We make components for garden machines on our own lines, and want to add a complete robotic lawn mower that our dealers sell and service under our name.
Their customers have family gardens with slopes, and leave the machine outdoors all season.

1. It mows lawns of up to 1,500 m² by itself, stays inside a boundary wire and turns away from obstacles.
2. Cutting width is 250 mm. The owner can set the cutting height from 25 to 60 mm.
3. It runs for 4 hours on a charge, at 25 m/min or faster.
4. It climbs, descends and crosses slopes of 40%.
5. It measures at most 600 mm long, 460 mm wide and 290 mm high, to suit our carton and dock roof.
6. It weighs at most 11.5 kg and can be carried in one hand.
7. It has a stop control on top. The blade stands still within 3 s of a stop, of the nose being lifted, or of the machine being taken up to carry. It must pass IEC 60335-2-107.
8. It charges itself at our existing dock: 29.4 V, 5 A, through two sprung fingers at the front. They stand 76.5 mm above the ground and 212 mm apart, and each meets a surface that faces 42° outward from straight ahead.
9. It withstands rain and hose splash to IPX4, and years of sun.
10. The stop control takes a blow of 150 N. Any setting that is worked by hand survives 6 N m against its end stop. The cutter takes a push of 100 N from below while it is changed.
11. Dealers can change cutter, batteries and motors with ordinary hand tools.
12. We plan 8,000 machines a year for five years. Parts and assembly should cost at most 400 euros, with tooling spread over the five years.

The designer's answer:

**What the lawn and the slope ask**

I budget 10.1 kg, which weighs 99 N. A 40% slope is 21.8°. With a rolling drag of 0.1, climbing takes 99 × (0.371 + 0.093) = 46 N. On wheels of 110 mm radius that is 46 × 0.11 / 2 = 2.5 N m each.

At 30 m/min a 250 mm cut sweeps 0.25 × 30 × 240 = 1,800 m² in 4 hours. Allowing 3 hours to charge, three runs a day sweep 5,400 m², or 3.6 times the largest lawn. That allows simple random driving with its overlaps.

Three packs of 25.9 V and 2.5 Ah hold 194 Wh, which is 4 hours at about 49 W.

**Two driven wheels and a nose that only follows**

Two rear wheels drive and steer by their difference in speed. Four driven wheels would grip better, but each gearmotor weighs 0.87 kg: two more, with wheels that outweigh the caster, bring the machine past 11.8 kg, over the limit. A steered front wheel needs its own actuator. A caster needs none, and its 54 mm wide roller spreads the load on soft turf.

The caster touches down 300 mm ahead of the axle. I estimate the mass centre 80 mm ahead of the axle and 119 mm high. Rolling drag moves the rear wheels' support 0.1 × 110 = 11 mm forward. Going up 40%, the caster then carries (69 − 0.4 × 119)/289 = 7% of the load, about 7 N. That exceeds its own weight of some 3 N, so it stays pushed up.

The packs set this balance. Two stand ahead of the blade motor and one behind the axle. With all three behind, the mass centre moves back 20 mm, and the caster keeps less than 1 N and drops. With all three ahead, the tyres need a friction of 0.74 going down, instead of 0.70.

**Wheel drives that fit between the wheels**

A 42 mm brushless motor gives 0.065 N m at 3,500 rpm. Through 81:1 at 70% efficiency that makes 3.7 N m, of which I count on 3.6, at 43 rpm, against the 2.5 needed, and 30 m/min on a 220 mm wheel. Both drives lie in line with their axles, and 86 mm stays free between them.

The 12 mm shaft runs in two 12 × 21 × 5 bearings, 10 mm apart between centres. The wheel's middle is 11 mm outside the outer one. If one wheel carries everything, that bearing sees 99 × 21.3/10 = 211 N. A side force of 37 N at the ground adds 37 × 110/10 = 407 N. The sum of about 620 N stays under a static rating of some 900 N. 

A sintered stainless hub takes the torque from the shaft's flat into a hexagon in the wheel. Its collar passes through the wheel, so the screw clamps steel on steel and plastic creep can't loosen it.

**One rigid blade on its own motor**

A disc with pivoting knives hits more softly, but needs a disc, pivots and several knives. The price favours one stamped star of 0.85 mm spring steel, held by four screws. This is a trade against safety, which the guarding must make good.

The blade sits directly on a 60 W motor: 0.2 N m at 2,800 rpm is 59 W, with a tip speed of 37 m/s. A belt would add pulleys and another pair of bearings.

The tips stay 84 mm inside the outer edge at the sides and 152 mm at the nose.

**Setting the height from the dry side**

A motorised lift would cost another drive and its control, so the owner turns a screw under a hatch with a 6 mm hexagon key. The blade motor stands in a plastic cup, 76 mm across, that slides in a bored acetal guide. An M10 × 1.5 screw lifts it over 35 mm in 23 turns. The thread's lead angle is 3°, so it holds itself.

The cup stands in the guide over 52 mm at every height. With 0.3 to 0.5 mm of play, the blade tip can tilt by about 1 mm. The cup is glass-filled PBT, because polyamide that swells by half a percent would use 0.4 mm.

The nut stops against a nut locked on the screw below and against the screw's collar above, so the key can't jack the housing apart. At a stop, 6 N m acts 54 mm from the cup's axis: 6/0.054 = 111 N on the long guide. A clip under the guide holds the screw down when someone pushes the blade up.

**A dry tub under a rain roof**

Sealing the outer shell would mean a long joint round wheel arches and hatch. Instead the chassis contains a tub, closed by an inner cover with twelve screws on a sponge gasket, squeezed from 4.5 to 3 mm. The shell sheds rain and carries the console, which has its own gasket. A wiper seals the cup, gaskets seal the drives, and lip seals, grommets or O-rings seal what else passes through. A membrane lets the tub breathe.

**Stopping, lifting and carrying**

The stop cap swings on a pin behind it, so it can't jam when pressed at a corner. Five degrees at 16.5 mm gives 1.4 mm at the switch, which opens at 0.5. Then the cap's rim and ribs land on the panel and take the blow.

When the nose is lifted, the caster drops 8 mm and takes a magnet away from a Hall switch behind the closed tub wall. Lifting the tail leaves the caster loaded, so a touch sensor inside the tub's wall at the hand hole covers carrying by the grip. Taken up by the skirt, the tail goes unnoticed: the rear wheels need a lift sensor too, which adds cost. Their drives are bolted fast and can't drop as the caster does, so how to sense a lost load there is yet to be worked out. A wall down to 28 mm above the ground stands between the hand hole and the blade. At the lowest cut the blade runs 3 mm below its edge and 70 mm ahead of it, so whether fingers can reach under is to be tested.

Every stop drops a relay that puts the blade motor on a brake resistor, without help from the processor.

A floating shell would sense bumps gently, but needs mounts, sensors and a moving gap. I read collisions from the wheel motors instead. The price is a harder push: 2 × 3.6/0.11 = 65 N at rated torque, and up to 127 N at the 7 N m peak if the tyres grip. That could knock a child down, so a tilt sensor on the main board gives the controller the slope, and the controller caps the push of both wheels together at what that slope takes plus 20 N. Flat ground takes only 0.1 × 99 = 10 N, so the cap there is 30 N; on a 40% climb it is 46 + 20 = 66 N. Whether 20 N spares a child, and still brings the machine through turns and long grass, is to be tested.

**Tools that 40,000 machines can pay for**

The large parts are injection moulded. ASA goes wherever sun reaches them, and cheaper ABS inside. One chassis mould forms skirt, tub, grip and drive seats. Slides form the drive seats and the nose recesses.

The drive housings are die-cast in aluminium and bored in one chucking. Blade, contacts and caster fork are stamped; stem and rain pins are cold headed. Of the mouldings, the guide, the caster's bearing seats and bush bore, and the cup's sealing band are bored, reamed or turned; the others get at most a few drilled or reamed holes.

Bought parts include gearmotors, blade motor, packs, bearings, seals, connectors and standard screws.

**Leads, assembly and service**

The blade lead has a loop for the 35 mm of travel. The console lead parts at an M12 connector in the inner cover, so the shell comes away complete.

Everything goes into the chassis first: contacts, wheel drives, cutting unit, caster, boards and packs. Inner cover, shell and hatch follow, then wheels and blade. The blade comes off from below with four screws. A drive leaves outward once its wheel is off and its lead is unplugged inside.

**Check against the brief**

The model that follows still lacks the toe guard, rear lift sensor and spiked tyres named here. Each protects people, so its release waits for all three, and for the test of the torque cap.

1. Lawn area, wire and obstacles: swept area is sufficient by calculation, 5,400 m² a day against 1,500; navigation and bump sensing to be tested.
2. Cut: met, 250 mm wide and 25 to 60 mm high.
3. Speed met, 30 m/min against 25. The 4 hours rest on a 49 W average, to be tested with toe guard and spikes on, as both add drag.
4. Slopes: torque met for climbing straight, 3.6 against 2.5 N m; a turn driven by one wheel takes up to 5.1, within the 7 N m peak. Grip going up and across is to be tested. Going down it is missed, as that needs a friction of 0.70, the weakest point on wet grass. Rubber can't be counted on for that, so the tyres need metal spikes. Their shape, for which the wheel arch leaves 6 mm beyond the lugs, is to be worked out and proved on wet turf; they may mark the lawn, and must not cut the boundary wire where they cross it. Going up, the caster has only about 4 N in hand before it drops and stops the blade, so the controller starts at no more than 0.3 m/s², which takes 10.1 × 0.3 × 0.119/0.289 = 1.2 N of it.
5. Size: met, about 537 × 417 × 257 mm over lip and stop button, against 600 × 460 × 290.
6. Mass: 10.1 kg of the 11.5 allowed, with a grip at the tail, 110 mm wide for one hand. Toe guard, spikes and rear lift sensor come on top and may take 1.4 kg together, to be weighed.
7. Stopping: missed when the tail is taken up by the skirt, until the rear lift sensor is worked out. For the other stops I estimate 2 s, to be tested, at the grip with gloved hands too. The standard is missed too, as feet aren't kept from the blade; the rest of it is to be tested. At the lowest cut the rigid blade stands 3 mm below the side lip and 34 mm below the nose lip, so guarding there relies on distance. A child's foot fits under the nose, so a toe guard round the blade must follow its height; its shape is to be worked out and tested, as the swivelling caster leaves only 11 mm for it ahead of the blade, and it may drag in long grass.
8. Dock: met in position; 17 mm high contacts are centred on the fingers, 76.5 mm up and 212 mm apart, and face 42° outward. Finding the dock and charging there at 5 A are to be tested.
9. IPX4 and sun: to be tested.
10. Hand loads: load paths provided, strength to be tested.
11. Service: met with hand tools, a cross-head screwdriver, a flat one to prise off the hub caps, and hexagon keys, but slow. Reaching a pack takes 20 screws, and the three packs are changed as a matched set.
12. Price: not costed. Parts, assembly and a 40,000th of the tooling must be added up against the 400 euros before release, with the three missing devices included. Direct blade drive, hand-set height, fixed shell and combined chassis serve it.

design.py (build123d, millimetres) builds the pieces and their assembly, and ends with product, the parts list, where each made piece names the folder of its shop programs. Its other words: bodies: what moves as one, the first standing still; joins: how the copies of a body hold; joints: a tree, each at 0 in the pose drawn; lifted: off the floor for this move; stops: copies that meet at the end of a range; couples: gears, screws, belts and cables; followers: pushed along until they touch; rolls: how it runs on the floor; springs: their two ends; cables: drawn only; order: each copy with the way it comes from, and how far; show: about six seconds of the product at work; along: threaded on before the wire is fixed; yearly: how many are made in a year; spec: the ratings, loads, sizes and flows of such a product; drives: what moves each axis; tools: tool points with their payload; unit: two parts of one bought reducer or screw. Part 1 of 4:

FILE: design.py
"""Robotic lawn mower with a 250 star blade, two driven wheels and one caster.

The nose points to -y. The origin lies on the lawn under the middle of the rear axle.
"""

import math
from functools import cache

from build123d import *


# ---------------------------------------------------------------- axes
AXLE_Z = 110
WHEEL_FACE_X = 201
SPOKE_ANGLE = 18
BLADE_Y = -125
CUT, CUT_LOW, CUT_HIGH = 40, 25, 60  # cutting height as set, and its range
BLADE_AT = 25  # degrees at which the blade stands
PIVOT_Y, TRAIL, CASTER_DROP = -324, 24, 8
STOP_SWING = 5  # degrees

# ---------------------------------------------------------------- shell
WALL = 3
DRAFT = 0.6
ARCH_R, TAIL_Z, SEAM_GAP = 116, 136, 0.5
# From nose to tail: crown (y, z); x, y, z of the inner crease, the valley, the arch's crest and the outer crease;
# foot of the flank (x, y)
SHELL_ROWS = [
    (-380, 60, 71, -380, 60, 95, -365, 60, 118, -346, 60, 139, -328, 60, 152, -305, 10),
    (-378, 100, 70, -378, 100, 94, -363, 100, 117, -344, 99, 137, -326, 98, 156, -297, 10),
    (-377, 125, 70, -376, 124, 93, -361, 123, 116, -343, 121, 136, -324, 119, 160, -288, 10),
    (-372, 146, 70, -370, 144, 93, -355, 142, 115, -337, 139, 135, -319, 136, 164, -279, 10),
    (-361, 163, 72, -358, 160, 94, -345, 157, 116, -327, 153, 137, -309, 149, 168, -269, 10),
    (-341, 177, 74, -341, 173, 96, -329, 170, 119, -312, 164, 141, -294, 158, 172, -258, 10),
    (-312, 191, 80, -313, 188, 103, -303, 183, 127, -289, 175, 149, -272, 166, 178, -243, 10),
    (-270, 208, 88, -270, 205, 113, -263, 198, 138, -253, 188, 161, -241, 176, 186, -220, 10),
    (-226, 222, 96, -226, 219, 121, -221, 211, 146, -215, 201, 173, -207, 186, 193, -193, 10),
    (-181, 231, 103, -181, 228, 126, -179, 221, 150, -176, 212, 183, -170, 195, 199, -162, 9),
    (-142, 236, 107, -142, 233, 127, -140, 226, 148, -138, 219, 191, -134, 201, 203, -130, 8),
    (-112, 238, 109, -115, 236, 128, -113, 229, 146, -110, 222, 197, -104, 203, 205, -104, 6),
    (-88, 239, 110, -90, 236, 130, -90, 229, 147, -90, 233, 198, -86, 210, 205, -84, 5),
    (-60, 238, 110, -60, 235, 130, -62, 228, 151, -62, 246, 198, -60, 226, 205, -58, 4),
    (-25, 236, 110, -25, 233, 130, -25, 226, 153, -25, 256, 198, -25, 239, 205, -25, 4),
    (15, 231, 109, 15, 228, 130, 15, 221, 153, 15, 254, 197, 15, 239, 204, 15, 4),
    (55, 223, 106, 55, 220, 128, 55, 212, 152, 55, 239, 196, 55, 227, 203, 45, 4),
    (94, 208, 102, 92, 205, 126, 89, 197, 151, 92, 211, 194, 90, 203, 202, 65, 6),
    (123, 182, 98, 120, 180, 124, 117, 175, 150, 119, 174, 191, 114, 169, 200, 80, 8),
    (132, 140, 96, 131, 140, 123, 129, 138, 149, 129, 136, 188, 125, 133, 198, 92, 9),
    (135, 60, 96, 134, 60, 123, 132, 60, 149, 132, 60, 189, 129, 60, 196, 104, 9),
]
FLANK_FOOT_Z, FLANK_BULGE = 60, 3
INNER_ROUND, VALLEY_ROUND, OUTER_ROUND = 3, 9, 3.5
SEAM = [(-430, 108), (-377, 108), (-324, 121), (-312, 121), (-254, 87), (-110, 98)]  # y, z between shell and chassis
SHELL_SCREWS = [(105, -320, 139, 25.5), (168, -165, 176, 24.5), (112, 110, 160, 17.5)]  # x, y, seat's z, pilot's depth

# ---------------------------------------------------------------- hatch
HATCH_EDGE = [(-385, 37.5), (-142, 57)]  # y, half width
HATCH_SILL_Z, HATCH_WALL, HATCH_GAP, HATCH_LEDGE = 126, 2.5, 0.7, 7
PLINTH_RISE = [(-368, 0), (-345, 2.5), (-290, 5), (-142, 8), (-124, 0)]  # y, height of the plinth round the hatch
PLINTH_BEVEL = 17
SCOOP_DEPTH = [(-265, 0), (-160, 5), (-152, 0)]  # y, depth of the scoop in the hatch
SCOOP_BORDER, SCOOP_BEVEL = 11, 6
HOOKS = [(-290, 186), (-176, 218)]  # y and z of the catches
HOOK_WIDTH, HOOK_THICK, HOOK_CATCH, HOOK_PLAY, HOOK_TIP_Z = 10, 1.8, 0.6, 0.2, -0.85
FINGER_D, FINGER_Y, FINGER_Z = 30, -136, 233  # the pocket behind the hatch, to lift it by

# ---------------------------------------------------------------- console (u across, v down its slope, w out of it)
CONSOLE_SLOPE = 11
CONSOLE = Plane((0, 4, 242), x_dir=(1, 0, 0), z_dir=(0, math.sin(math.radians(CONSOLE_SLOPE)), math.cos(math.radians(CONSOLE_SLOPE))))
POD_SIZE, POD_V, POD_TAPER, POD_TAIL = (122, 124), 13, 21, (46, 27)  # the tail falls from this v, at this angle
POD_BLEND, POD_BLEND_END = 3.5, 66  # width of the blend at its foot, and the y at which that has run out
PANEL_SIZE, PANEL_WALL, PANEL_LAND, PANEL_TAPER = (110, 84), 2.5, 0.8, 13
LEDGE_W, WELL_W, WELL_SIZE = -3.8, -21, (99, 73)
WELL_FLOOR = 0.85 * WALL
DISPLAY_BOARD_SIZE, DISPLAY_BOARD_W = (88, 62), -18.6
PANEL_SCREWS = [(u, v) for u in (-39, 39) for v in (-26, -3, 24)]
PANEL_RIB, PANEL_RIB_THICK, PANEL_RIB_HEIGHT = (95, 69), 1.6, 4.5  # stiffens the panel's edge over the gasket
STOP_CAP_AT, STOP_SIZE, STOP_TOP_W, STOP_WALL = (-20, -29), (36, 22), 8, 1.5
STOP_HINGE, STOP_PIN, STOP_EYE_R = (-10, 3.9), (3, 22), 3  # v and w of the pin behind the cap
STOP_ARM, STOP_LUG = (5.1, 7.5), (7.8, 10.8)  # from and to, at each side of the cap's middle
STOP_AT, STOP_STEM, STOP_SEAT_W, STOP_END_W = (STOP_CAP_AT[0], -26.5), 6, -4, -7
STOP_HOLE, STOP_HOLE_SHIFT, STOP_CUP_D = 7.4, 0.4, 13.6  # the stem swings back in its hole
STOP_COLLAR, STOP_COLLAR_PLAY, STOP_COLLAR_WALL = 3.8, 0.6, 1.3
STOP_SEAL, STOP_SEAL_SQUEEZED = (5.8, 12, 2), 1.4  # inside, outside, thickness
STOP_ROOF, STOP_PAD_INSET, STOP_RIB = 2.4, 4, 1.3  # the cap is thicker inside the collar
STOP_CROSS_RIBS, STOP_LONG_RIB = (-11, -6.5, 6.5, 11), -4  # u and v from the cap's middle
STOP_SPRING = (9.4, 0.8, 14)  # outside, wire, free length: 5 N at the stem, 3 N at the cap's front edge, 10 N at its rear
STOP_SPRING_FITTED = STOP_TOP_W - STOP_ROOF - STOP_SEAT_W
WINDOW_AT, WINDOW_SIZE, WINDOW_THICK, WINDOW_ROUND = (17, -18), (34, 18), 1, 2
BROW_U, BROW_V, BROW_HEIGHT = (1, 48), -34, 2.5  # the ridge ahead of the window
KEYS = [(u, v) for u in (-21, -7, 7, 21) for v in (2, 14)]
KEY_D, KEY_HOLE, KEY_WALL, KEY_SKIN, KEY_FINGER = 10, 9.6, 1.5, 0.9, 4.6
KEYPAD_AT, KEYPAD_SIZE, KEYPAD_THICK, KEY_TOP_W = (0, 8), (59, 29), 1.2, 0.8
RAIN_PINS, RAIN_PIN_LENGTH = [(-27, 27), (-17, 27)], 10
KEY_SWITCH_HIGH, DISPLAY_HEADER = 5, -15  # the display's pins lie so far from its middle
CABLE_NOTCH = (14, 12)
CONSOLE_PLUG, CONSOLE_OUTLET = (21, 26.5), (0, 23)
OUTLET_HOLE, OUTLET_BAY = 20, 25  # the lead's plug passes the hole
CONSOLE_GASKET, CONSOLE_GASKET_ROUND = ((106, 80), 3.5, 2), 5  # outside, width, thickness

# ---------------------------------------------------------------- chassis
# Skirt at the seam: x, y, rounding (None: the skirt bulges toward it), width of the chamfer, flare at the foot
SKIRT = [(71, -377.5, 4, 8, 19), (105, -355.5, None, 8, 14), (137, -323, 4, 7, 11), (142, -312, 3, 6, 10), (169.5, -254, 10, 5, 9.5),
         (196, -186, None, 4, 7), (201.5, -115, 0, 3, 4.8), (201.5, 20, 0, 3, 4.8), (172, 108, 0, 3, 5.5), (140, 130, 10, 3, 5.5)]
SKIRT_FOOT_Z, CHAMFER_HEIGHT = 15, 6
DECK = [*SEAM, (-80, 83), (56, 83), (100, TAIL_Z), (160, TAIL_Z)]  # behind the seam
HEM = [(-430, 59), (-335, 59), (-304, 55), (-268, 33), (-190, 28), (-78, 28), (-50, 50), (160, 58)]  # y, z of the lower edge
LIP = [(66, -402, 0), (127, -395, None), (146, -337, 5), (157, -304, 5), (179, -268, 8), (202, -205, None), (208.5, -140, 0), (208.5, -70, 0)]
LIP_EDGE, LIP_HEIGHT, LIP_SLOPE = 3, 5, 3
SIDE_PANEL, SIDE_PANEL_RISE = [(-60, 20), (-60, 61), (-243, 60), (-272, 20)], 1.4
NOSE_RECESS_X, NOSE_RECESS_SIZE, NOSE_RECESS_Z, NOSE_RECESS_DEPTH = (-37, 0, 37), (18, 21), 76.5, 0.4
NOSE_SEAM = 1.2  # wide and deep, over and beside each recess
WELL_X = 157
HANDLE_WIDTH, GRIP_AT, GRIP_R = 110, (125.2, 103), 8  # y and z of the round grip over the hand hole
GRIP_CORE_Y, GRIP_CORE_R, GRIP_DRAIN = 124.4, 4.2, 4
GUARD_Y, GUARD_FOOT_Z, GUARD_THICK, CHEEK_X = 72, 28, 3.3, 60  # the walls that shut the hand hole off from the blade
GRIP_SENSOR, GRIP_SENSOR_Z = (80, 20, 4), 122
TUB, TUB_ROUND, TUB_TOP, TUB_EDGE = [(45, -348), (140, -208), (140, 96)], 22, 143, 2.3
FLOOR_Z, NOSE_FLOOR_Z = 83, 107
FLOOR_RIBS, FLOOR_RIB_HEIGHT, AXLE_RIB_Y = 12, 9, -27
FLOOR = [(-430, NOSE_FLOOR_Z), (-292, NOSE_FLOOR_Z), (-262, FLOOR_Z), (160, FLOOR_Z)]
BOSS_D, PILOT_D, CLEAR_D = 9, 3.4, 4.6  # for 4.2 thread-forming screws
SMALL_BOSS_D, SMALL_PILOT_D, SMALL_CLEAR_D = 6.4, 2.3, 3.2  # for 2.9 thread-forming screws
TOWER_D = 16
COVER_SCREWS = [(s * x, y) for x, y in ((64, -336), (121, -252), (149, -140), (149, -48), (149, 48), (72, 105)) for s in (-1, 1)]
CHARGE_INLETS = [(-60, -302), (60, -302)]
GROMMET_HOLE = 10

# ---------------------------------------------------------------- charging contacts
CONTACT_AT, CONTACT_ANGLE = (106, -380, 76.5), 42
CONTACT_HEIGHT, CONTACT_THICK = 17, 0.8
CONTACT_PATH = [5, (42, 33), 1]  # from the middle: straights, and bends as (inner radius, degrees)
STUD_HOLE = 6
CONTACT_POD_R, CONTACT_POD_WIDTH, CONTACT_BACK = 52, 69, -3.8

# ---------------------------------------------------------------- inner cover
COVER_WALL, COVER_RIM_Z, COVER_EAR_Z, GASKET_SQUEEZED = 3, 139.5, 146, 3
COVER_ROOF = [(-360, 151), (-300, 176), (-250, 188), (-215, 190), (45, 190), (110, 168)]
COVER_TOP, COVER_RIBS = 190, (-205, -150, -90, -30)
GASKET_SIZE = (3.2, 4.5)  # wide, high
COVER_OUTLET, VENT_AT = (60, -60), (-70, -60)
SOCKET_THREAD, SOCKET_HOLE, SOCKET_NUT, PLUG_THREAD = (16, 1.5), 16.2, (19, 2.8), (12, 1)  # M12 connector, IEC 61076-2-101
SCALE_FIN, SCALE_FIN_THICK, SCALE_STEP, SCALE_TREAD = (27, 41), 2.2, 5, 1.4  # from x to x: a step for each 5 of cutting height

# ---------------------------------------------------------------- wheels
DISC_R, TYRE_R, LUG_R, WHEEL_WIDTH, DISC_WALL = 97, 100.5, 110, 38, 3.2
DRUM_R, DRUM_END, TYRE_KEYS = 94.5, -35, 6
TYRE_STRETCH, TYRE_SQUEEZE = 2, 0.7  # on the drum's radius, and under the back ring
BACK_RING, BACK_SCREW_R, BACK_SCREWS = (40, 99.5), 68, 6
DISH_R, DISH_DEPTH, DISH_TAPER = 80.5, 12, 18
SPOKE_WIDTH, SPOKE_BLEND, FORK_POCKET, FORK_POCKET_R, FORK_POCKET_DEPTH = 37, 54, (42, 23), 55, 10
SPOKE_FALL, SPOKE_ROUND = 4, 2.4
RIM_HOLES, RIM_HOLE_R, RIM_HOLE_D, RIM_HOLE_AT = 32, 89, 2.8, 3
LUGS, LUG_AT, LUG_THICK, LUG_SWEEP = 18, 10, 2.8, 5
CAP_R, CAP_SEAT, CAP_PLAY = 25.4, 7, 0.45
CAP_WALL, CAP_BARB, CAP_BARB_Z, CAP_ARM_END = 1.1, 0.9, -10.8, -13
HUB_AF, HUB_LENGTH, HUB_COLLAR, HUB_CHAMFER, HUB_PRESS, HUB_LAND = 19, 12, 15.5, 0.4, 0.08, 6
AXLE_D, AXLE_STUB, AXLE_FLAT, AXLE_SHORT = 12, 10, 4.2, 0.8  # the stub ends short of the hub, which is clamped on the shoulder

# ---------------------------------------------------------------- wheel drives (z outward from the seat)
SEAT_X, DRIVE_GASKET, DRIVE_GASKET_SHEET, DRIVE_GASKET_RING = 155, 1.2, 1.5, (41.2, 49)  # the ring hugs the gearbox
FLANGE_SIZE, FLANGE_THICK, FLANGE_ROUND = (66, 50), 4, 8
SEAT_ROOM = FLANGE_SIZE[0] / 2 + 3
DRIVE_SCREWS = [(u, v) for u in (-27, 27) for v in (-17, 17)]
GEARBOX_D, GEARBOX_LENGTH, WHEEL_MOTOR_LENGTH, GEARBOX_CIRCLE, GEAR_RATIO = 42, 48, 65, 35, 81
DRIVE_BEARING = (12, 21, 5)  # 6801-2RS
DRIVE_SEAT = DRIVE_BEARING[1]  # H7: the outer rings stand still, captive between the seat's shoulder and the gearbox's pilot
DRIVE_SEAL = (12, 18, 3)
HOUSING_LENGTH, HOUSING_D, GEARBOX_PILOT, BEARING_GAP = 22, 27, 2, 5
HOUSING_LIP = (15, 1)  # bore and thickness of the shoulder for the seal

# ---------------------------------------------------------------- cutting unit (z from the blade's underside, but from the lawn for wiper, guide, screw and stops)
BLADE_D, BLADE_THICK, BLADE_TIP, BLADE_ROOT, BLADE_BLEND = 250, 0.85, 22, 33, 18
BEVEL_ANGLE, BEVEL_LAND, BEVEL_FROM = 20, 0.15, 62
BLADE_CIRCLE, BLADE_SPIGOT, BLADE_HUB_D, BLADE_HUB_THICK, BLADE_HUB_TOP = 32, 14, 42, 7, 10
BLADE_BORE, BLADE_HOLE = BLADE_SPIGOT + 0.2, 5.5
SPINDLE_D, KEY_WIDTH, KEY_TOP, KEYWAY_TOP = 8, 2, 4.8, 5  # DIN 6885 key 2 x 2
CUP_D, CUP_FLOOR, CUP_FLOOR_THICK, CUP_TOP, LUG_TOP = 76, 16, 3.5, 115, 100
CUP_BAND_TOP, CUP_UPPER_D = 74, 75.8  # the band that the wiper runs on is turned; above it the cup stays as moulded
GRASS_COLLAR, GRASS_COLLAR_END = (52, 56), 5  # keeps grass from wrapping round the hub
MOTOR_DOWEL, MOTOR_DOWEL_X = (3, 2), 15
MOTOR_SEAL, MOTOR_SEAL_GROOVE = (48, 1.5), (2.1, 1.15)  # O-ring; width and depth of its groove
BLADE_MOTOR_D, BLADE_MOTOR_LENGTH, BLADE_MOTOR_CIRCLE = 57, 62, 40
SPINDLE_SEAL = (10, 18, 4)
WIPER = (CUP_D, 88, 5)
GUIDE_Z, GUIDE_TOP, GUIDE_CIRCLE, GUIDE_FLANGE_D, GUIDE_PLAY = 93, 140, 110, 126, 0.3
SCREW_OFFSET, SCREW_D, SCREW_PITCH, JOURNAL_D, SCREW_HEAD_D, KEY_AF = 54, 10, 1.5, 6, 12, 6
NUT_D, NUT_LENGTH, NUT_FLANGE, NUT_FLANGE_D, NUT_CHAMFER = 14, 20, 2, 17, 0.6
NUT_SHANK_D, NUT_EYE_D = NUT_D + 0.09, 19.6
LOW_STOP_Z, HIGH_STOP_Z = CUT_LOW + LUG_TOP - NUT_LENGTH, CUT_HIGH + LUG_TOP
POINTER, POINTER_X, POINTER_FOOT, POINTER_SEAT, POINTER_EAR = (5, 80), 20, 87, 4.96, 10
EAR_POCKET = (4.6, 4.6)
COLLAR_D, COLLAR_THICK, SCREW_SEAL_Z, CENTRE_HOLE = 15, 3, 168, 2.5
STOP_NUT_THICK = 5  # ISO 4035 M10
FOOTSTEP_Z, SCREW_FOOT, SCREW_CLIP_Z = LOW_STOP_Z - STOP_NUT_THICK, GUIDE_Z - 3, GUIDE_Z - 0.95
SCREW_RELIEF, SCREW_GROOVE, SCREW_CLIP_GROOVE = (7.8, 3), (9.9, 2), (5, 0.75)  # diameter, width
KEY_SOCKET, KEY_DEPTH, KEY_HOLE_DEPTH = KEY_AF + 0.1, 7, 9  # for a 6 mm hexagon key, ISO 2936

# ---------------------------------------------------------------- caster
CASTER_R, CASTER_SIDE_R, CASTER_WIDTH = 35, 33, 54
CASTER_BEARING = (8, 22, 7)  # 608-2RS
CASTER_SEAT, SEAT_CHAMFER = CASTER_BEARING[1] - 0.09, 0.4  # a press fit
CASTER_SEAT_DEPTH = CASTER_BEARING[2] + 0.5  # the inner sleeve spaces the bearings, and the wheel has room to swell between them
FORK_THICK, FORK_INSIDE, FORK_TOP, FORK_CROWN, FORK_BEND = 2.5, 60, 77, 32, 2.5
STEM_D, STEM_SPIGOT, STEM_COLLAR, STEM_TOP = 10, 8, 3, 129
CLIP_GROOVE, CLIP_GROOVE_WIDTH = 8, 1.05  # for a DIN 6799 clip
FORK_LEG = [(16, 70), (33, 42), (33, 26), (15, 26), (-16, 64)]  # y from the pivot, z
FORK_LEG_ROUNDS, FORK_STEM_HOLE, FORK_AXLE_HOLE = (4, 10, 8, 8, 10), STEM_SPIGOT + 0.15, 6.3
SLEEVE, MAGNET = (9, 12), (5, 3)  # inside and outside; across and high
SLEEVE_WEB = SLEEVE[1] + 1  # the wheel's web keeps the inner sleeve in line for the bolt
SLEEVE_BORE, SLEEVE_SHANK, SLEEVE_CHAMFER = 6.2, (CASTER_BEARING[0] - 0.03, 6), 0.3  # the outer sleeves plug into the bearings
BUSH_D, BUSH_LENGTH, BUSH_LAND, BUSH_FLANGE, BUSH_FLANGE_D = 14, 16, 9, 2, 17.5  # longer than the drop, so that they are captive
SOCKET_TOP, SOCKET_D, DOME_D = 114, 19.5, 20
SOCKET_WIDTH = 24
DOME_RIB_TOP, DOME_RIB_REACH = STEM_TOP + 2, 34  # the ribs brace the whole dome, for when the caster runs against a kerb
CASTER_SCREWS = [(-42, PIVOT_Y), (42, PIVOT_Y)]

# ---------------------------------------------------------------- batteries and boards
PACK_SIZE, PACK_LEAD_X = (130, 22, 70), -55
BAYS = [(-220, 2), (63, 1)]  # y, packs
BAY_PLAY, BAY_WALL, BAY_HEIGHT = 1.4, 2.4, 28
PAD_SIZE, PAD_THICK, PAD_SQUEEZED, PAD_ROUND = (90, 18), 5, 3.5, 4  # soft foam: 8 kPa when squeezed
TRAY_WALL, LEG_D, LEG_FOOT_Z = 3, 14.6, 96
CLAMP_SIZE, CLAMP_Z, CLAMP_RIM, CLAMP_WINDOW = (182, 50), FLOOR_Z + PACK_SIZE[2] + 2 * PAD_SQUEEZED, 5, (16, 34)
CLAMP_LEGS = [(-79, 0), (79, 0)]
CLAMP_SCREWS = [(x, y) for y, _ in BAYS for x, _ in CLAMP_LEGS]
HOLDER_SIZE, HOLDER_Y, HOLDER_Z, HOLDER_RIM = (240, 118), -21, 134, 3
HOLDER_LEGS = [(x, y) for x in (-100, 100) for y in (-45, 29.5)]
BOARD_THICK, BOARD_ROUND = 1.6, 4
MAIN_BOARD_SIZE, MAIN_BOARD_AT = (230, 106), (0, HOLDER_Y, 143)
MAIN_BOARD_SCREWS = [(-100, -46), (-22, -46), (100, -46), (-86, 46), (-46, 46), (38, 46), (86, 46)]
PACK_PLUGS, CHARGE_PLUG = [(-72, 45), (-58, 45), (-34, 45)], (-100, 45)
MOTOR_PLUGS, SIGNAL_PLUGS, GRIP_PLUG = [(-76, -44), (0, -44), (76, -44)], [(16, 46), (60, 46)], (100, 46)
DRIVER_Y, DRIVER_SIZE = -24, (15.9, 11, 3.4)
TILT_SENSOR, TILT_SENSOR_AT = (3, 3, 1), (0, 0)
SENSOR_BOARD_SIZE, SENSOR_BOARD_AT = (84, 40), (0, -312, 134)
SENSOR_BOARD_SCREWS, SENSOR_PLUG = [(-21, 12), (21, 12)], (0, 14)

# ---------------------------------------------------------------- washers, as bore, outside, thickness
LOCK_WASHER_4, LOCK_WASHER_5, LOCK_WASHER_6 = (4.1, 10, 0.9), (5.1, 10, 1), (6.1, 22, 1.6)  # NF E 25-511
WASHER_4, WASHER_6, STOP_WASHER = (4.3, 9, 0.8), (6.4, 12, 1.6), (3.2, 12, 0.8)


# ================================================================ modelling helpers

CUT_OUT, KEEP = Mode.SUBTRACT, Mode.INTERSECT
ON_FLOOR = (Align.CENTER, Align.CENTER, Align.MIN)


def tan(degrees):
    return math.tan(math.radians(degrees))


def along(table, at):
    """The value of a table of (place, value) at a place: straight between its rows, level beyond them."""
    for (a, u), (b, v) in zip(table, table[1:]):
        if at <= b:
            return u + (v - u) * max(at - a, 0) / (b - a)
    return table[-1][1]


def spread(first, last, count):
    return [first + (last - first) * k / (count - 1) for k in range(count)]


def shifted(line, by):
    """An open polyline moved to its right, all by one amount or each point by its own."""
    points, moved = [Vector(p[0], p[1]) for p in line], []
    normals = [Vector(b.Y - a.Y, a.X - b.X).normalized() for a, b in zip(points, points[1:])]
    for k, point in enumerate(points):
        a, b = normals[max(k - 1, 0)], normals[min(k, len(normals) - 1)]
        point += (a + b) * ((by[k] if isinstance(by, list) else by) / (1 + a.dot(b)))
        moved.append((point.X, point.Y))
    return moved


def outline(points, plane=Plane.XY):
    """A sketch: the polygon through these points."""
    return plane * Face(Wire.make_polygon([(*p, 0) for p in points]))


def half_section(points):
    """A sketch to revolve about z: the polygon through these (r, z)."""
    return outline(points, Plane.XZ)


def rounded(size, radius, plane=Plane.XY, grow=0.0):
    """A sketch: a rectangle with round corners, grown all round."""
    with BuildSketch() as sketch:
        RectangleRounded(size[0] + 2 * grow, size[1] + 2 * grow, max(radius + grow, 0.5))
    return plane * sketch.sketch.face()


def level(z, x=0.0, y=0.0):
    return Plane((x, y, z))


def peg(d, z0, z1, draft=0.0):
    """A round boss or core pin, d across at z0, that narrows toward z1 by its draft (widens, if that is negative)."""
    plane = Plane((0, 0, z0), z_dir=(0, 0, math.copysign(1, z1 - z0)), x_dir=(1, 0, 0))
    length = abs(z1 - z0)
    return Solid.make_cone(d / 2, d / 2 - length * tan(draft), length, plane) if draft else Solid.make_cylinder(d / 2, length, plane)


def block(x, y, z):
    """A box between two values of each axis."""
    return Solid.make_box(x[1] - x[0], y[1] - y[0], z[1] - z[0], Plane((x[0], y[0], z[0])))


def rib(x0, x1, thick, z0, z1, reach=None):
    """A drafted rib along x, thick at its root z0. With reach, it is a gusset that ends there at z1."""
    lean = abs(z1 - z0) * tan(DRAFT)
    ends = ((z0, x0, x1, thick / 2), (z1, x0 + lean, x1 - lean if reach is None else reach, thick / 2 - lean))
    return Solid.make_loft([Wire.make_polygon([(a, -t, z), (b, -t, z), (b, t, z), (a, t, z)]) for z, a, b, t in ends], ruled=True)


def below(profile, depth=0.0, reach=260):
    """All that lies below a side profile of (y, z), or depth under it."""
    line = shifted(profile, depth)
    return Solid.extrude(outline([*line, (line[-1][0], -40), (line[0][0], -40)], Plane.YZ.offset(-reach)), (2 * reach, 0, 0))


def both_sides(shape):
    return [shape, shape.mirror(Plane.YZ)]


def fair_wire(corners, closed=False):
    """A wire along (point, rounding): 0 is a sharp corner, None a point that the wire only bulges toward."""
    corners = corners + corners[:1] if closed else corners
    edges, run = [], [corners[0][0]]
    for k, (point, rounding) in enumerate(corners[1:], 1):
        if rounding is None:
            run.append(point)
        elif rounding == 0:
            edges.append(Edge.make_bezier(*run, point))
            run = [point]
        else:
            start, end = (point + (other - point) * min(rounding / (other - point).length, 0.38) for other in (corners[k - 1][0], corners[k + 1][0]))
            edges += [Edge.make_bezier(*run, start), Edge.make_bezier(start, point, end)]
            run = [end]
    return Wire(edges)


def flipped(corners):
    return [(Vector(-p.X, p.Y, p.Z), rounding) for p, rounding in reversed(corners)]


def bent_strip(path, thick, only_inside=False):
    """A sketch: the section of a strip whose outside runs from the origin along x and bends toward -y, and its mirror image."""
    sides = []
    for inset in (thick,) if only_inside else (0, thick):
        point, way, edges = Vector(0, -inset), Vector(1, 0), []
        for step in path:
            if isinstance(step, tuple):
                centre = point + Vector(way.Y, -way.X) * (step[0] + thick - inset)
                middle, end = (centre + (point - centre).rotate(Axis.Z, -step[1] * share) for share in (0.5, 1))
                edges.append(Edge.make_three_point_arc(point, middle, end))
                way = way.rotate(Axis.Z, -step[1])
            else:
                end = point + way * step
                edges.append(Edge.make_line(point if edges else Vector(-end.X, end.Y), end))
            point = end
        sides.append((edges + [edge.mirror(Plane.YZ) for edge in edges[1:]], point))
    if only_inside:
        (edges, end), = sides
        return Face(Wire([*edges, Edge.make_line(end, (-end.X, end.Y))]))
    (outer, a), (inner, b) = sides
    return Face(Wire([*outer, *inner, Edge.make_line(a, b), Edge.make_line((-a.X, a.Y), (-b.X, b.Y))]))


# ================================================================ the skin

def faired(rows, t):
    """The row at t (0 to the last row's number) on the fair curve that the rows guide: a cubic B-spline."""
    ends = [[2 * a - b for a, b in zip(rows[i], rows[j])] for i, j in ((0, 1), (-1, -2))]
    k = min(int(t), len(rows) - 2)
    s = t - k
    weights = ((1 - s) ** 3, 3 * s**3 - 6 * s * s + 4, -3 * s**3 + 3 * s * s + 3 * s + 1, s**3)
    return [sum(w * v for w, v in zip(weights, column)) / 6 for column in zip(*[ends[0], *rows, ends[1]][k:k + 4])]


def eased(table, y):
    """along(), with the table's corners rounded over a few millimetres."""
    return sum(along(table, y + step) for step in spread(-4, 4, 9)) / 9


def crown(row, x, lift=0.0):
    """The point of the shell's top at x in a row, lifted by so much."""
    share = (x / row[2]) ** 2
    return Vector(x, row[0] + (row[3] - row[0]) * share, row[1] + (row[4] - row[1]) * share + lift)


def shell_rib(t):
    """Half a section of the shell from the middle outward, as (corner, rounding)."""
    row = faired(SHELL_ROWS, t)
    edge, rise = along(HATCH_EDGE, row[0]) + 2, eased(PLINTH_RISE, row[0])
    inner, valley, crest, outer = (Vector(row[k:k + 3]) for k in (2, 5, 8, 11))
    foot = Vector(row[14], row[15], FLANK_FOOT_Z)
    return [(crown(row, 0, rise), 0), (crown(row, edge, rise), 0), (crown(row, edge + PLINTH_BEVEL), 0), (inner, INNER_ROUND),
            (valley, VALLEY_ROUND), (crest, row[16]), (outer, OUTER_ROUND), ((outer + foot) / 2 + Vector(FLANK_BULGE, 0, 0), None), (foot, 0)]


def hatch_rib(t, scooped=True):
    """Half a section of the hatch, which lies flush with the plinth; it is drawn wider than it is trimmed."""
    row = faired(SHELL_ROWS, t)
    edge, rise = along(HATCH_EDGE, row[0]), eased(PLINTH_RISE[:-1], row[0])
    floor = rise - scooped * eased(SCOOP_DEPTH, row[0])
    return [(crown(row, 0, floor), 0), (crown(row, edge - SCOOP_BORDER - SCOOP_BEVEL, floor), 0), (crown(row, edge - SCOOP_BORDER, rise), 0), (crown(row, edge + 20, rise - 0.5), 0)]


def ledge_rib(t):
    return hatch_rib(t, scooped=False)


def skin(rib_at, stations, depth):
    """The surface lofted through the ribs at these stations and their mirror images, or the one that lies depth below it."""
    sections = []
    for t in stations:
        half, before, after = rib_at(t), rib_at(max(t - 0.2, 0)), rib_at(min(t + 0.2, len(SHELL_ROWS) - 1))
        sunk = []
        for k, (point, rounding) in enumerate(half):
            way = after[k][0] - before[k][0]
            legs = [point - half[k - 1][0] if k else Vector(1, 0, 0)]
            legs.append(half[k + 1][0] - point if 0 < k < len(half) - 1 else legs[0])
            a, b = (leg.cross(way).normalized() for leg in legs)
            moved = point - (a + b) * (depth / (1 + a.dot(b)))
            sunk.append((moved if point.Z > FLANK_FOOT_Z + 0.01 else Vector(moved.X, moved.Y, FLANK_FOOT_Z), rounding))
        middle, shoulder = sunk[0][0], sunk[1][0]
        apex = Vector(0, 2 * middle.Y - shoulder.Y, 2 * middle.Z - shoulder.Z)
        sections.append(fair_wire([*flipped(sunk[1:]), (apex, None), *sunk[1:]]))
    return Shell.make_loft(sections)


@cache
def dome(depth):
    """All that lies under the shell's skin, or depth below it."""
    surface = skin(shell_rib, spread(0, len(SHELL_ROWS) - 1, 71), depth)
    foot = Wire([edge for edge in surface.edges() if all(abs((edge @ t).Z - FLANK_FOOT_Z) < 0.01 for t in (0, 0.5, 1))])
    return Solid(Shell([*surface.faces(), Face(foot)]))


def hatch_plan(grow, z):
    """A sketch: the hatch's outline from above, grown at its sides and rear."""
    (front, narrow), (rear, wide) = HATCH_EDGE
    with BuildSketch() as sketch:
        Polygon((-narrow - grow, front - 5), (narrow + grow, front - 5), (wide + grow, rear + grow), (-wide - grow, rear + grow), align=None)
        fillet(sketch.vertices().group_by(Axis.Y)[-1], max(4 + grow, 2))
    return level(z) * sketch.sketch.face()


def hatch_column(rib_at, depth, grow, z):
    """The column over the hatch's grown outline from z up, in two: (under, over) the surface depth below the hatch's face."""
    column = Solid.extrude(hatch_plan(grow, z), (0, 0, 260 - z))
    pieces = column.split(skin(rib_at, [*spread(1, 9, 33), *spread(9.1, 10.8, 18)], depth), Keep.ALL)
    return sorted(pieces, key=lambda solid: solid.bounding_box(optimal=False).max.Z)


def hook_planes():
    """For each hook of the hatch, a plane on the hatch's edge at the height of its catch, with x outward."""
    (front, narrow), (rear, wide) = HATCH_EDGE
    slope = (wide - narrow) / (rear - front + 5)
    return [Plane((s * (wide + (y - rear) * slope), y, z), x_dir=(s, -slope, 0), z_dir=(0, 0, 1)) for y, z in HOOKS for s in (-1, 1)]


def shell_rim():
    """All that lies below the shell's lower edge: under the seam, in the wheel arches and under the tail."""
    with BuildPart() as rim:
        add(below([*SEAM[:-1], (-ARCH_R, along(SEAM, -ARCH_R)), (-ARCH_R + 0.2, AXLE_Z), (0, TAIL_Z), (190, TAIL_Z)]).moved(Location((0, 0, SEAM_GAP))))
        with Locations(*[Plane((s * 166, 0, AXLE_Z), z_dir=(s, 0, 0)) for s in (-1, 1)]):
            add(peg(2 * ARCH_R, 0, 94))
    return rim.part


def pod_blend(foot):
    """The hollow blend between dome and pod, lofted along the pod's foot. Its rims sink a little into both."""
    sections, surface, sink = [], dome(0).shell(), 0.3
    for t in spread(0.02, 0.98, 71):
        corner, way = foot @ t, foot % t
        out = way.cross(CONSOLE.z_dir).normalized()
        out *= math.copysign(1, out.dot(corner - CONSOLE.origin))
        wall = (CONSOLE.z_dir - out * tan(POD_TAPER)).normalized()
        floor = (surface.closest_points(corner + out * POD_BLEND)[0] - corner).normalized()
        wide, inward = along([(POD_BLEND_END - 30, POD_BLEND), (POD_BLEND_END, 2)], corner.Y), -(wall + floor).normalized()
        rims = [corner + leg * wide + inward * sink for leg in (wall, floor)]
        sections.append(Wire([Edge.make_bezier(rims[0], corner - inward * 0.3 * wide, rims[1]), *Wire.make_polygon([rims[1], corner + inward * 1.5, rims[0]], close=False).edges()]))
    return Solid.make_loft(sections)


def shell_body(depth):
    """The shell as one solid, depth below its outer face: dome and console pod, less the console's well, the hatch's seat and the finger's pocket."""
    with BuildPart() as pod:
        extrude(rounded(POD_SIZE, 9, level(-36, 0, POD_V), 36 * tan(POD_TAPER) - depth / math.cos(math.radians(POD_TAPER))), 36 - depth, taper=POD_TAPER)
        with BuildSketch(Plane.YZ) as side:
            top = shifted([(-80, 0), (POD_TAIL[0] + 4, 0), (POD_TAIL[0] + 64, -60 * tan(POD_TAIL[1]))], depth)
            Polygon(*top, (top[-1][0], 10), (top[0][0], 10), align=None)
            fillet(side.vertices().sort_by_distance((*top[1], 0))[0], 24 - depth)
        extrude(amount=100, both=True, mode=CUT_OUT)
        if not depth:
            fillet(pod.faces().sort_by(Axis.Z)[-1].edges().sort_by(Axis.Y)[0], 2)
    with BuildPart() as well:
        for size, floor, radius in ((PANEL_SIZE, LEDGE_W, 6.5), (WELL_SIZE, WELL_W, 7)):
            extrude(rounded(size, radius, CONSOLE.offset(1), 0.5 + depth * 0.9), floor - 1 - depth * WELL_FLOOR / WALL, taper=PANEL_TAPER)
        with Locations(CONSOLE), Locations(CONSOLE_OUTLET):  # bay for the grommet
            add(peg(OUTLET_BAY + 1.8 * depth, WELL_W - depth * WELL_FLOOR / WALL, LEDGE_W))
    seat = hatch_column(ledge_rib, HATCH_WALL + 0.05 + depth * 0.8, HATCH_GAP + depth * 0.8, HATCH_SILL_Z - HATCH_GAP - depth * 0.8)[1]
    with BuildPart() as body:
        add(dome(depth))
        add(pod.part.moved(Location(CONSOLE)))
        if not depth:
            add(pod_blend(Wire([edge for edge in body.edges(Select.NEW) if edge.center().Y < POD_BLEND_END])))
        add([well.part, seat], mode=CUT_OUT)
        with Locations((0, FINGER_Y)):
            add(peg(FINGER_D + 1.5 * depth, FINGER_Z - 0.85 * depth, 255, -10), mode=CUT_OUT)
    return body.part


def shell_screw_places():
    return [(s * x, y, z, deep) for x, y, z, deep in SHELL_SCREWS for s in (-1, 1)]


def console_point(u, v, w):
    return CONSOLE.from_local_coords((u, v, w))


def tapered_pad(foot, head):
    """A drafted pad between two rectangles, each given as (x0, x1, half width, z)."""
    return Solid.make_loft([outline([(a, -w), (b, -w), (b, w), (a, w)], level(z)).wire() for a, b, w, z in (foot, head)], ruled=True)


def console_holes():
    """(u, v, diameter) of what is drilled through the floor of the console's well, square to it."""
    return [(*CONSOLE_OUTLET, OUTLET_HOLE), *[(u, v, SMALL_CLEAR_D) for u, v in PANEL_SCREWS]]


def shell_moulding():
    """The shell before the console's holes are drilled."""
    with BuildPart() as bosses:
        for x, y, z, _ in shell_screw_places():
            with Locations((x, y)):
                add(peg(BOSS_D, z, z + 50, -DRAFT))
        with Locations(*hook_planes()):  # lugs for the hatch's hooks
            add(tapered_pad((HATCH_GAP + 0.1, 2.4, 7, 0), (HATCH_GAP + 0.1, 2.9, 7.4, 30)))
    with BuildPart() as pads:  # under the display board
        with Locations(CONSOLE), Locations(*PANEL_SCREWS):
            add(peg(7, DISPLAY_BOARD_W, WELL_W - 0.5, -PANEL_TAPER))
    with BuildPart() as holes:
        extrude(hatch_plan(-HATCH_LEDGE, HATCH_SILL_Z + 10), 130)  # way to the height screw
        with Locations(*hook_planes()):
            add(block((-HATCH_LEDGE - 2, HATCH_GAP - 0.1), (-HOOK_WIDTH / 2 - 1, HOOK_WIDTH / 2 + 1), (-5, 30)))
        for x, y, z, deep in shell_screw_places():
            with Locations((x, y)):
                add(peg(PILOT_D + 0.1, z, z + deep, 0.5))
    with BuildPart() as shell:
        add(shell_body(0))
        add(shell_rim(), mode=CUT_OUT)
        add(shell_body(WALL) - bosses.part, mode=CUT_OUT)
        add(pads.part)
        add(holes.part, mode=CUT_OUT)
    return shell.part


def make_shell():
    with BuildPart() as shell:
        add(shell_moulding())
        for u, v, d in console_holes():
            with Locations(CONSOLE), Locations((u, v)):
                add(peg(d, WELL_W - WELL_FLOOR - 1, DISPLAY_BOARD_W + 1), mode=CUT_OUT)
    return shell.part


def make_hatch():
    lug = HATCH_GAP + 0.1
    face, tip = lug - HOOK_PLAY, lug + HOOK_CATCH
    with BuildPart() as room:
        add(hatch_column(hatch_rib, HATCH_WALL, 3, HATCH_SILL_Z - 3)[0])
        with Locations(*hook_planes()):
            add(tapered_pad((0.3 - HOOK_THICK, 5, HOOK_WIDTH / 2 - 0.3, -4), (-0.1 - HOOK_THICK, 5, HOOK_WIDTH / 2 + 0.1, 30)), mode=CUT_OUT)
    with BuildPart() as hatch:
        extrude(hatch_plan(0, HATCH_SILL_Z), 130)
        with Locations(*hook_planes()):  # draft on the hooks
            add(tapered_pad((-1, face, HOOK_WIDTH / 2 + 0.5, HOOK_TIP_Z - 0.05), (-1, 0.03, HOOK_WIDTH / 2 + 0.5, 24)))
        add(hatch_column(hatch_rib, 0, 2, HATCH_SILL_Z - 2)[0], mode=KEEP)
        add(room.part, mode=CUT_OUT)
        ramp = [(0.3, lug - 0.4), (tip, -HOOK_CATCH - 0.1)]  # 45 degrees: it lets go at about 8 N a hook
        barb = outline([*ramp, (tip, HOOK_TIP_Z - 0.15), (-0.1, -3.8), (-0.5, -3.8), (-0.5, lug - 0.4)], Plane.XZ)
        extrude([plane * barb for plane in hook_planes()], HOOK_WIDTH / 2 - 0.6, both=True)
    return hatch.part


# ---------------------------------------------------------------- chassis

def ring_wire(stations, offsets, heights):
    """The closed, symmetric wire through half an outline of (x, y, rounding), moved outward and set to these heights."""
    line = shifted([(0, stations[0][1]), *stations, (0, stations[-1][1])], [offsets[0], *offsets, offsets[-1]])
    half = [(Vector(x, y, z), station[2]) for (x, y), z, station in zip(line[1:-1], heights, stations)]
    return fair_wire([(Vector(0, line[0][1], heights[0]), 0), *half, *flipped(half)], closed=True)


def skirt(depth):
    """The skirt's outer body with the chamfer under the seam, or the body depth inside it."""
    seam = [along(DECK, s[1]) for s in SKIRT]
    rings = [([s[4] - depth for s in SKIRT], [SKIRT_FOOT_Z] * len(SKIRT)),
             ([s[3] - depth for s in SKIRT], [z - CHAMFER_HEIGHT - depth / 2 for z in seam]),
             ([-s[3] / 2 - depth for s in SKIRT], [z + CHAMFER_HEIGHT / 2 - depth / 2 for z in seam]),
             ([-s[3] / 2 - depth - 1 for s in SKIRT], [160] * len(SKIRT))]
    return Solid.make_loft([ring_wire(SKIRT, *ring) for ring in rings], ruled=True)


def lip():
    """The bead along the skirt's lower edge, which widens into the nose lip."""
    hem, count = [along(HEM, s[1]) for s in LIP], len(LIP)
    rings = [([0.6] * count, [SKIRT_FOOT_Z + 2] * count), ([0] * count, [z + LIP_EDGE for z in hem]),
             ([-LIP_SLOPE] * count, [z + LIP_HEIGHT for z in hem]), ([-22] * count, [z + LIP_HEIGHT + 0.5 for z in hem]), ([-24] * count, [75] * count)]
    return Solid.make_loft([ring_wire(LIP, *ring) for ring in rings], ruled=True)


def wheel_well(depth):
    """The room for the left wheel, grown by depth."""
    with BuildPart() as well:
        with BuildSketch(Plane.YZ.offset(WELL_X - 10)):
            with Locations((0, AXLE_Z)):
                Circle(ARCH_R + depth)
            Polygon((-60, -20), (200, -20), (200, 240), (-60, 240), align=None)
        extrude(amount=80)
        split(bisect_by=Plane((WELL_X - depth, 0, FLOOR_Z), z_dir=(1, 0, tan(1))))
    return well.part


def contact_planes():
    """For each charging contact, a plane at the middle of its face, with y out of the face and z up."""
    x, y, z = CONTACT_AT
    turn = math.radians(CONTACT_ANGLE)
    return [Plane((s * x, y, z), x_dir=(-math.cos(turn), -s * math.sin(turn), 0), z_dir=(0, 0, 1)) for s in (-1, 1)]


def contact_pod(depth):
    """The bulge that frames a contact, in the contact's plane."""
    sections = []
    for z, back, narrower in ((-17 - 3 * depth, -0.3, -0.6), (12.5 - depth / 2, 0.3, 0), (21.5 - depth * 0.8, 14, 7)):
        with BuildSketch(level(z)) as section:
            with Locations((0, 0.8 - back - CONTACT_POD_R)):
                Circle(CONTACT_POD_R - depth * 1.2)
            Rectangle(CONTACT_POD_WIDTH - 2 * depth - narrower, 80, mode=KEEP)
            fillet(section.vertices().group_by(Axis.Y)[-1], 4 - depth * 0.8)
            if depth:  # a flat for the terminal
                split(bisect_by=Plane.XZ.offset(back + depth * 1.2))
        sections.append(section.sketch.face().outer_wire())
    return Solid.make_loft(sections, ruled=True)


def contact_seat():
    """The recess that takes a contact; it runs out at both ends."""
    back = bent_strip([*CONTACT_PATH[:-1], CONTACT_PATH[-1] + 3], CONTACT_THICK, only_inside=True)
    box, high = back.bounding_box(), CONTACT_HEIGHT / 2 + 0.2
    with BuildPart() as seat:
        add(block((box.min.X + 1, box.max.X - 1), (box.min.Y + 0.1, 5), (-high, high)))
        extrude(back, high, both=True, mode=CUT_OUT)
    return seat.part


def stud_holes():
    return [peg(STUD_HOLE, 0, 8).moved(plane.location * Rotation(90, 0, 0)) for plane in contact_planes()]


def nose_plane():
    """The plane of the skirt's flat front, at the height of its three recesses; z points out."""
    _, y, _, chamfer_width, flare = SKIRT[0]
    top = along(DECK, y) - CHAMFER_HEIGHT
    lean = (flare - chamfer_width) / (top - SKIRT_FOOT_Z)
    return Plane((0, y - chamfer_width - lean * (top - NOSE_RECESS_Z), NOSE_RECESS_Z), x_dir=(1, 0, 0), z_dir=(0, -1, lean))


def tub_plan(grow, z):
    """A sketch: the outline of the tub's rim, grown all round."""
    half = shifted([(0, TUB[0][1]), *TUB, (0, TUB[-1][1])], grow)[1:-1]
    with BuildSketch() as sketch:
        Polygon(*half, *[(-x, y) for x, y in reversed(half)], align=None)
        fillet(sketch.vertices(), TUB_ROUND + grow)
    return level(z) * sketch.sketch.face()


def stem_dome(depth):
    """The dome in the tub's floor over the caster's stem, depth below its outer face."""
    return peg(DOME_D + 1.8 * (WALL - depth), NOSE_FLOOR_Z - 5, STEM_TOP + 3.5 - depth * 0.83, 1).moved(Location((0, PIVOT_Y)))


def tub_room(depth):
    """The inside of the tub, grown by depth."""
    with BuildPart() as room:
        extrude(tub_plan(depth - TUB_EDGE + 10 * tan(DRAFT), TUB_TOP + 10), -80, taper=DRAFT)
        add(below(FLOOR, depth), mode=CUT_OUT)
        add(stem_dome(depth), mode=CUT_OUT)
    return room.part


def tower(x, y, top, depth):
    """A hollow tower that carries a boss of the shell, depth below its outer face."""
    return peg(TOWER_D - 1.8 * depth, top + 1.2 - depth * 1.27, along(DECK, y) - 12, -1.2).moved(Location((x, y, 0)))


def chassis_body(depth):
    """The lower body as one solid, depth below its outer face, before the tub is sunk into it."""
    with BuildPart() as body:
        add(skirt(depth))
        with Locations(*contact_planes()):
            add(contact_pod(depth))
        if not depth:
            add(lip())
            add(skirt(-SIDE_PANEL_RISE) & Solid.extrude(side_panel(), (460, 0, 0)))
        add(below(DECK, depth), mode=KEEP)
        add(both_sides(wheel_well(depth)), mode=CUT_OUT)
        add([tower(x, y, z, depth) for x, y, z, _ in shell_screw_places()])
    return body.part


def side_panel():
    """A sketch: the raised panel on each side of the skirt."""
    with BuildSketch(Plane.YZ.offset(-230)) as sketch:
        Polygon(*SIDE_PANEL, align=None)
        fillet(sketch.vertices().sort_by(Axis.X)[1], 20)
    return sketch.sketch.face()

def chassis_hem():
    """All that lies below the chassis' lower edge, and in the hand hole at the tail."""
    with BuildPart() as hem:
        add(below(HEM))
        with BuildSketch(Plane.XZ.offset(-118)) as hole:
            Polygon((-HANDLE_WIDTH / 2 - 4, 40), (HANDLE_WIDTH / 2 + 4, 40), (HANDLE_WIDTH / 2, GRIP_AT[1]), (-HANDLE_WIDTH / 2, GRIP_AT[1]), align=None)
            fillet(hole.vertices().group_by(Axis.Y)[-1], 14)
        extrude(amount=-42)
    return hem.part


def trough(y, r, half, top):
    """A bar along x with a round underside about the grip's height; its sides lean outward up to top."""
    z, lean = GRIP_AT[1], (top - GRIP_AT[1]) * tan(DRAFT)
    with BuildPart() as bar:
        with BuildSketch(Plane.YZ):
            with BuildLine():
                ThreePointArc((y - r, z), (y, z - r), (y + r, z))
                Polyline((y + r, z), (y + r + lean, top), (y - r - lean, top), (y - r, z))
            make_face()
        extrude(amount=half + 1, both=True)
        add(rib(-half, half, 4 * r, top, z - r - 1).moved(Location((0, y))), mode=KEEP)
    return bar.part


def grip_core(grow=0.0):
    """The core that hollows the grip from above."""
    return trough(GRIP_CORE_Y, GRIP_CORE_R + grow, CHEEK_X - GUARD_THICK / 2 + grow, TAIL_Z + 1)


def hand_pocket():
    """The grip, a cheek at each side of it, and the guard wall that hangs between the hand hole and the blade."""
    with BuildPart() as pocket:
        with Locations(*[Location((s * CHEEK_X, 0), 90) for s in (-1, 1)]):
            add(rib(GUARD_Y - 1, 140, GUARD_THICK, TAIL_Z - 1, SKIRT_FOOT_Z + 25))
        add(below(HEM), mode=CUT_OUT)
        add(trough(GRIP_AT[0], GRIP_R, CHEEK_X, TAIL_Z - 1))
        add(skirt(0.3), mode=KEEP)
        with Locations((0, GUARD_Y)):
            add(rib(1 - WELL_X, WELL_X - 1, GUARD_THICK, along(DECK, GUARD_Y) - 1, GUARD_FOOT_Z))
        add(below(DECK, 1), mode=KEEP)
        add(tub_room(1), mode=CUT_OUT)
    return pocket.part


def drive_planes():
    """The seats of the right and the left wheel drive: x forward, z outward."""
    return [Plane((s * SEAT_X, 0, AXLE_Z), x_dir=(0, -1, 0), z_dir=(s, 0, 0)) for s in (-1, 1)]


def drive_bore():
    return peg(GEARBOX_D + 0.9, 1, TUB[1][0] - SEAT_X - 5, 0.5)


def post_relief(x, y, grow=0.0):
    """The core that hollows a tall screw post from below, or None where the post is short."""
    deck, top = along(DECK, y), COVER_EAR_Z - 19
    return peg(4.4 + 2 * grow, top + grow, deck - 8, -0.8).moved(Location((x, y, 0))) if deck < top else None


def sensor_post_relief(grow=0.0):
    return peg(2.6 + 2 * grow, SENSOR_BOARD_AT[2] - 15 + grow, NOSE_FLOOR_Z - WALL - 1, -0.8)


def drive_seat():
    """The seat of a wheel drive: a ring for the gasket and four higher bosses that bear the flange, tied by ribs."""
    root = TUB[1][0] - SEAT_X - 1
    with BuildPart() as seat:
        add(peg(GEARBOX_D + 6, 0, root, -1))
        with Locations(*DRIVE_SCREWS):
            add(peg(BOSS_D, DRIVE_GASKET, root, -1))
        with Locations(*[Rotation(0, 0, math.degrees(math.atan2(v, u))) for u, v in DRIVE_SCREWS]):
            add(rib(GEARBOX_D / 2 + 1, math.hypot(*DRIVE_SCREWS[0]) - 3, 2.4, root, -0.5))
        with Locations(*DRIVE_SCREWS):
            add(peg(PILOT_D + 0.1, DRIVE_GASKET, root + 2.5, 0.5), mode=CUT_OUT)
    return seat.part


def floor_ribs():
    """The ribs round the wiper's collar and the caster's dome, a cross rib ahead of the wheel motors, and the fences of the battery bays."""
    foot, top = FLOOR_Z - 1, FLOOR_Z + FLOOR_RIB_HEIGHT
    with BuildPart() as ribs:
        with Locations((0, BLADE_Y)), PolarLocations(0, FLOOR_RIBS, start_angle=180 / FLOOR_RIBS):
            add(rib(WIPER[1] / 2 + 1, 170, 2, foot, top))
        add(block((-200, 200), (AXLE_RIB_Y, 100), (0, 100)), mode=CUT_OUT)
        with Locations((0, AXLE_RIB_Y)):
            add(rib(-150, 150, 2, foot, top + 0.5))
        with Locations((0, PIVOT_Y)), PolarLocations(0, 4):
            add(rib(2, 61, 2.7, foot, DOME_RIB_TOP, reach=DOME_RIB_REACH))
        for y, packs in BAYS:
            bay = (PACK_SIZE[0] + BAY_PLAY, packs * PACK_SIZE[1] + BAY_PLAY)
            extrude(rounded(bay, 4, level(foot, 0, y), BAY_WALL), BAY_HEIGHT, taper=DRAFT)
            extrude(rounded(bay, 4, level(foot, 0, y)), BAY_HEIGHT, taper=-DRAFT, mode=CUT_OUT)
        add(tub_room(1), mode=KEEP)
    return ribs.part


def chassis_bosses():
    """What stands on the deck and in the tub."""
    with BuildPart() as bosses:
        add([floor_ribs(), hand_pocket()])
        for x, y in COVER_SCREWS:  # posts for the inner cover
            deck = along(DECK, y)
            if post_relief(x, y):
                wall = tub_plan(-1, 0).outer_wire().closest_points((x, y, 0))[0] - Vector(x, y)
                tie = Plane((x, y, 0), x_dir=wall).location * rib(3, wall.length, 2.4, deck - 8, COVER_RIM_Z - 2)
                add(peg(BOSS_D, COVER_EAR_Z, deck - 8, -DRAFT).moved(Location((x, y))) + tie - below(DECK, WALL / 2))
            else:
                with Locations((x, y)):
                    add([peg(BOSS_D + 0.2, deck - 1, end, DRAFT) for end in (COVER_EAR_Z, COVER_EAR_Z - 19)])
        with Locations(*drive_planes()):
            add(drive_seat())
        with Locations((0, BLADE_Y)):  # collar for the wiper
            add(peg(WIPER[1] + 5, GUIDE_Z, FLOOR_Z - 1, -1))
        for places, top in ((guide_screws(), GUIDE_Z), (HOLDER_LEGS + CLAMP_SCREWS, LEG_FOOT_Z)):
            with Locations(*places):
                add(peg(BOSS_D, top, FLOOR_Z - 1, -1))
        with Locations(*CASTER_SCREWS):
            add(peg(BOSS_D, NOSE_FLOOR_Z + 13.5, NOSE_FLOOR_Z - 1, -1))
        with Locations(SENSOR_BOARD_AT[:2]), Locations(*SENSOR_BOARD_SCREWS):
            add(peg(SMALL_BOSS_D, SENSOR_BOARD_AT[2], NOSE_FLOOR_Z - 1, -DRAFT))
    return bosses.part


def nose_recess():
    """A shallow recess, with a seam over it and down its sides."""
    wide, high = NOSE_RECESS_SIZE
    with BuildPart() as recess:
        extrude(rounded(NOSE_RECESS_SIZE, 2, level(-NOSE_SEAM)), NOSE_SEAM + 0.3)
        extrude(rounded((wide, 2 * high), 2, level(-NOSE_SEAM, 0, -high / 2), -NOSE_SEAM), NOSE_SEAM - NOSE_RECESS_DEPTH, mode=CUT_OUT)
    return recess.part


def chassis_holes():
    with BuildPart() as holes:
        with Locations(nose_plane()), Locations(*[(x, 0) for x in NOSE_RECESS_X]):
            add(nose_recess())
        add(grip_core())
        with Locations((0, GRIP_CORE_Y)):
            add(peg(GRIP_DRAIN, GRIP_AT[1] - GRIP_R - 1, GRIP_AT[1]))
        with Locations(*contact_planes()):
            add(contact_seat())
        with Locations(*drive_planes()):
            add(drive_bore())
        draft = outline([(TUB[1][0] + 0.8, FLOOR_Z), (WELL_X + 1, FLOOR_Z), (WELL_X + 1, FLOOR_Z - 0.3)], Plane.XZ.offset(-SEAT_ROOM))  # of the deck under each seat
        add(both_sides(Solid.extrude(draft, (0, -2 * SEAT_ROOM, 0))))
        for x, y, z, _ in shell_screw_places():  # seats and screw holes for the shell's bosses
            with Locations((x, y)):
                add([peg(BOSS_D + 0.4, z, z + 2, -25), peg(CLEAR_D, z - 4, z + 1)])
        with Locations(*COVER_SCREWS):
            add(peg(PILOT_D + 0.1, COVER_EAR_Z, COVER_EAR_Z - 16.5, 0.5))
        add([relief for x, y in COVER_SCREWS if (relief := post_relief(x, y))])
        with Locations((0, BLADE_Y)):  # seat of the wiper, and the opening for the motor cup
            add([peg(WIPER[1], FLOOR_Z, GUIDE_Z, -0.5), peg(CUP_D + 2, FLOOR_Z - 4, FLOOR_Z + 1)])
        for places, top in ((guide_screws(), GUIDE_Z), (HOLDER_LEGS + CLAMP_SCREWS, LEG_FOOT_Z)):
            with Locations(*places):
                add(peg(PILOT_D + 0.1, top, FLOOR_Z - 1, 0.5))
        with Locations(*CASTER_SCREWS):
            add(peg(PILOT_D + 0.1, NOSE_FLOOR_Z - WALL, NOSE_FLOOR_Z + 11.5, 0.5))
        with Locations(SENSOR_BOARD_AT[:2]), Locations(*SENSOR_BOARD_SCREWS):
            add(peg(SMALL_PILOT_D + 0.1, SENSOR_BOARD_AT[2], SENSOR_BOARD_AT[2] - 13, 0.5))
            add(sensor_post_relief())
        with Locations(*CHARGE_INLETS):
            add(peg(GROMMET_HOLE, NOSE_FLOOR_Z - 4, NOSE_FLOOR_Z + 1))
    return holes.part


def chassis_moulding():
    """The chassis before the holes for the contacts' studs are drilled."""
    with BuildPart() as chassis:
        add(chassis_body(0))
        add(chassis_hem(), mode=CUT_OUT)
        extrude(tub_plan((TUB_TOP - FLOOR_Z + 1) * tan(DRAFT), FLOOR_Z - 1), TUB_TOP - FLOOR_Z + 1, taper=DRAFT)
        add([chassis_body(WALL) - tub_room(WALL) + stem_dome(WALL), tub_room(0)], mode=CUT_OUT)  # hollow from below and from above
        add(chassis_bosses())
        add(chassis_holes(), mode=CUT_OUT)
    return chassis.part


def make_chassis():
    with BuildPart() as chassis:
        add(chassis_moulding())
        add(stud_holes(), mode=CUT_OUT)
    return chassis.part


def guide_screws():
    offset = GUIDE_CIRCLE / 2 / math.sqrt(2)
    return [(x, BLADE_Y + y) for x in (-offset, offset) for y in (-offset, offset)]


def make_contact():
    with BuildPart() as contact:
        extrude(bent_strip(CONTACT_PATH, CONTACT_THICK), CONTACT_HEIGHT / 2, both=True)
    return contact.part
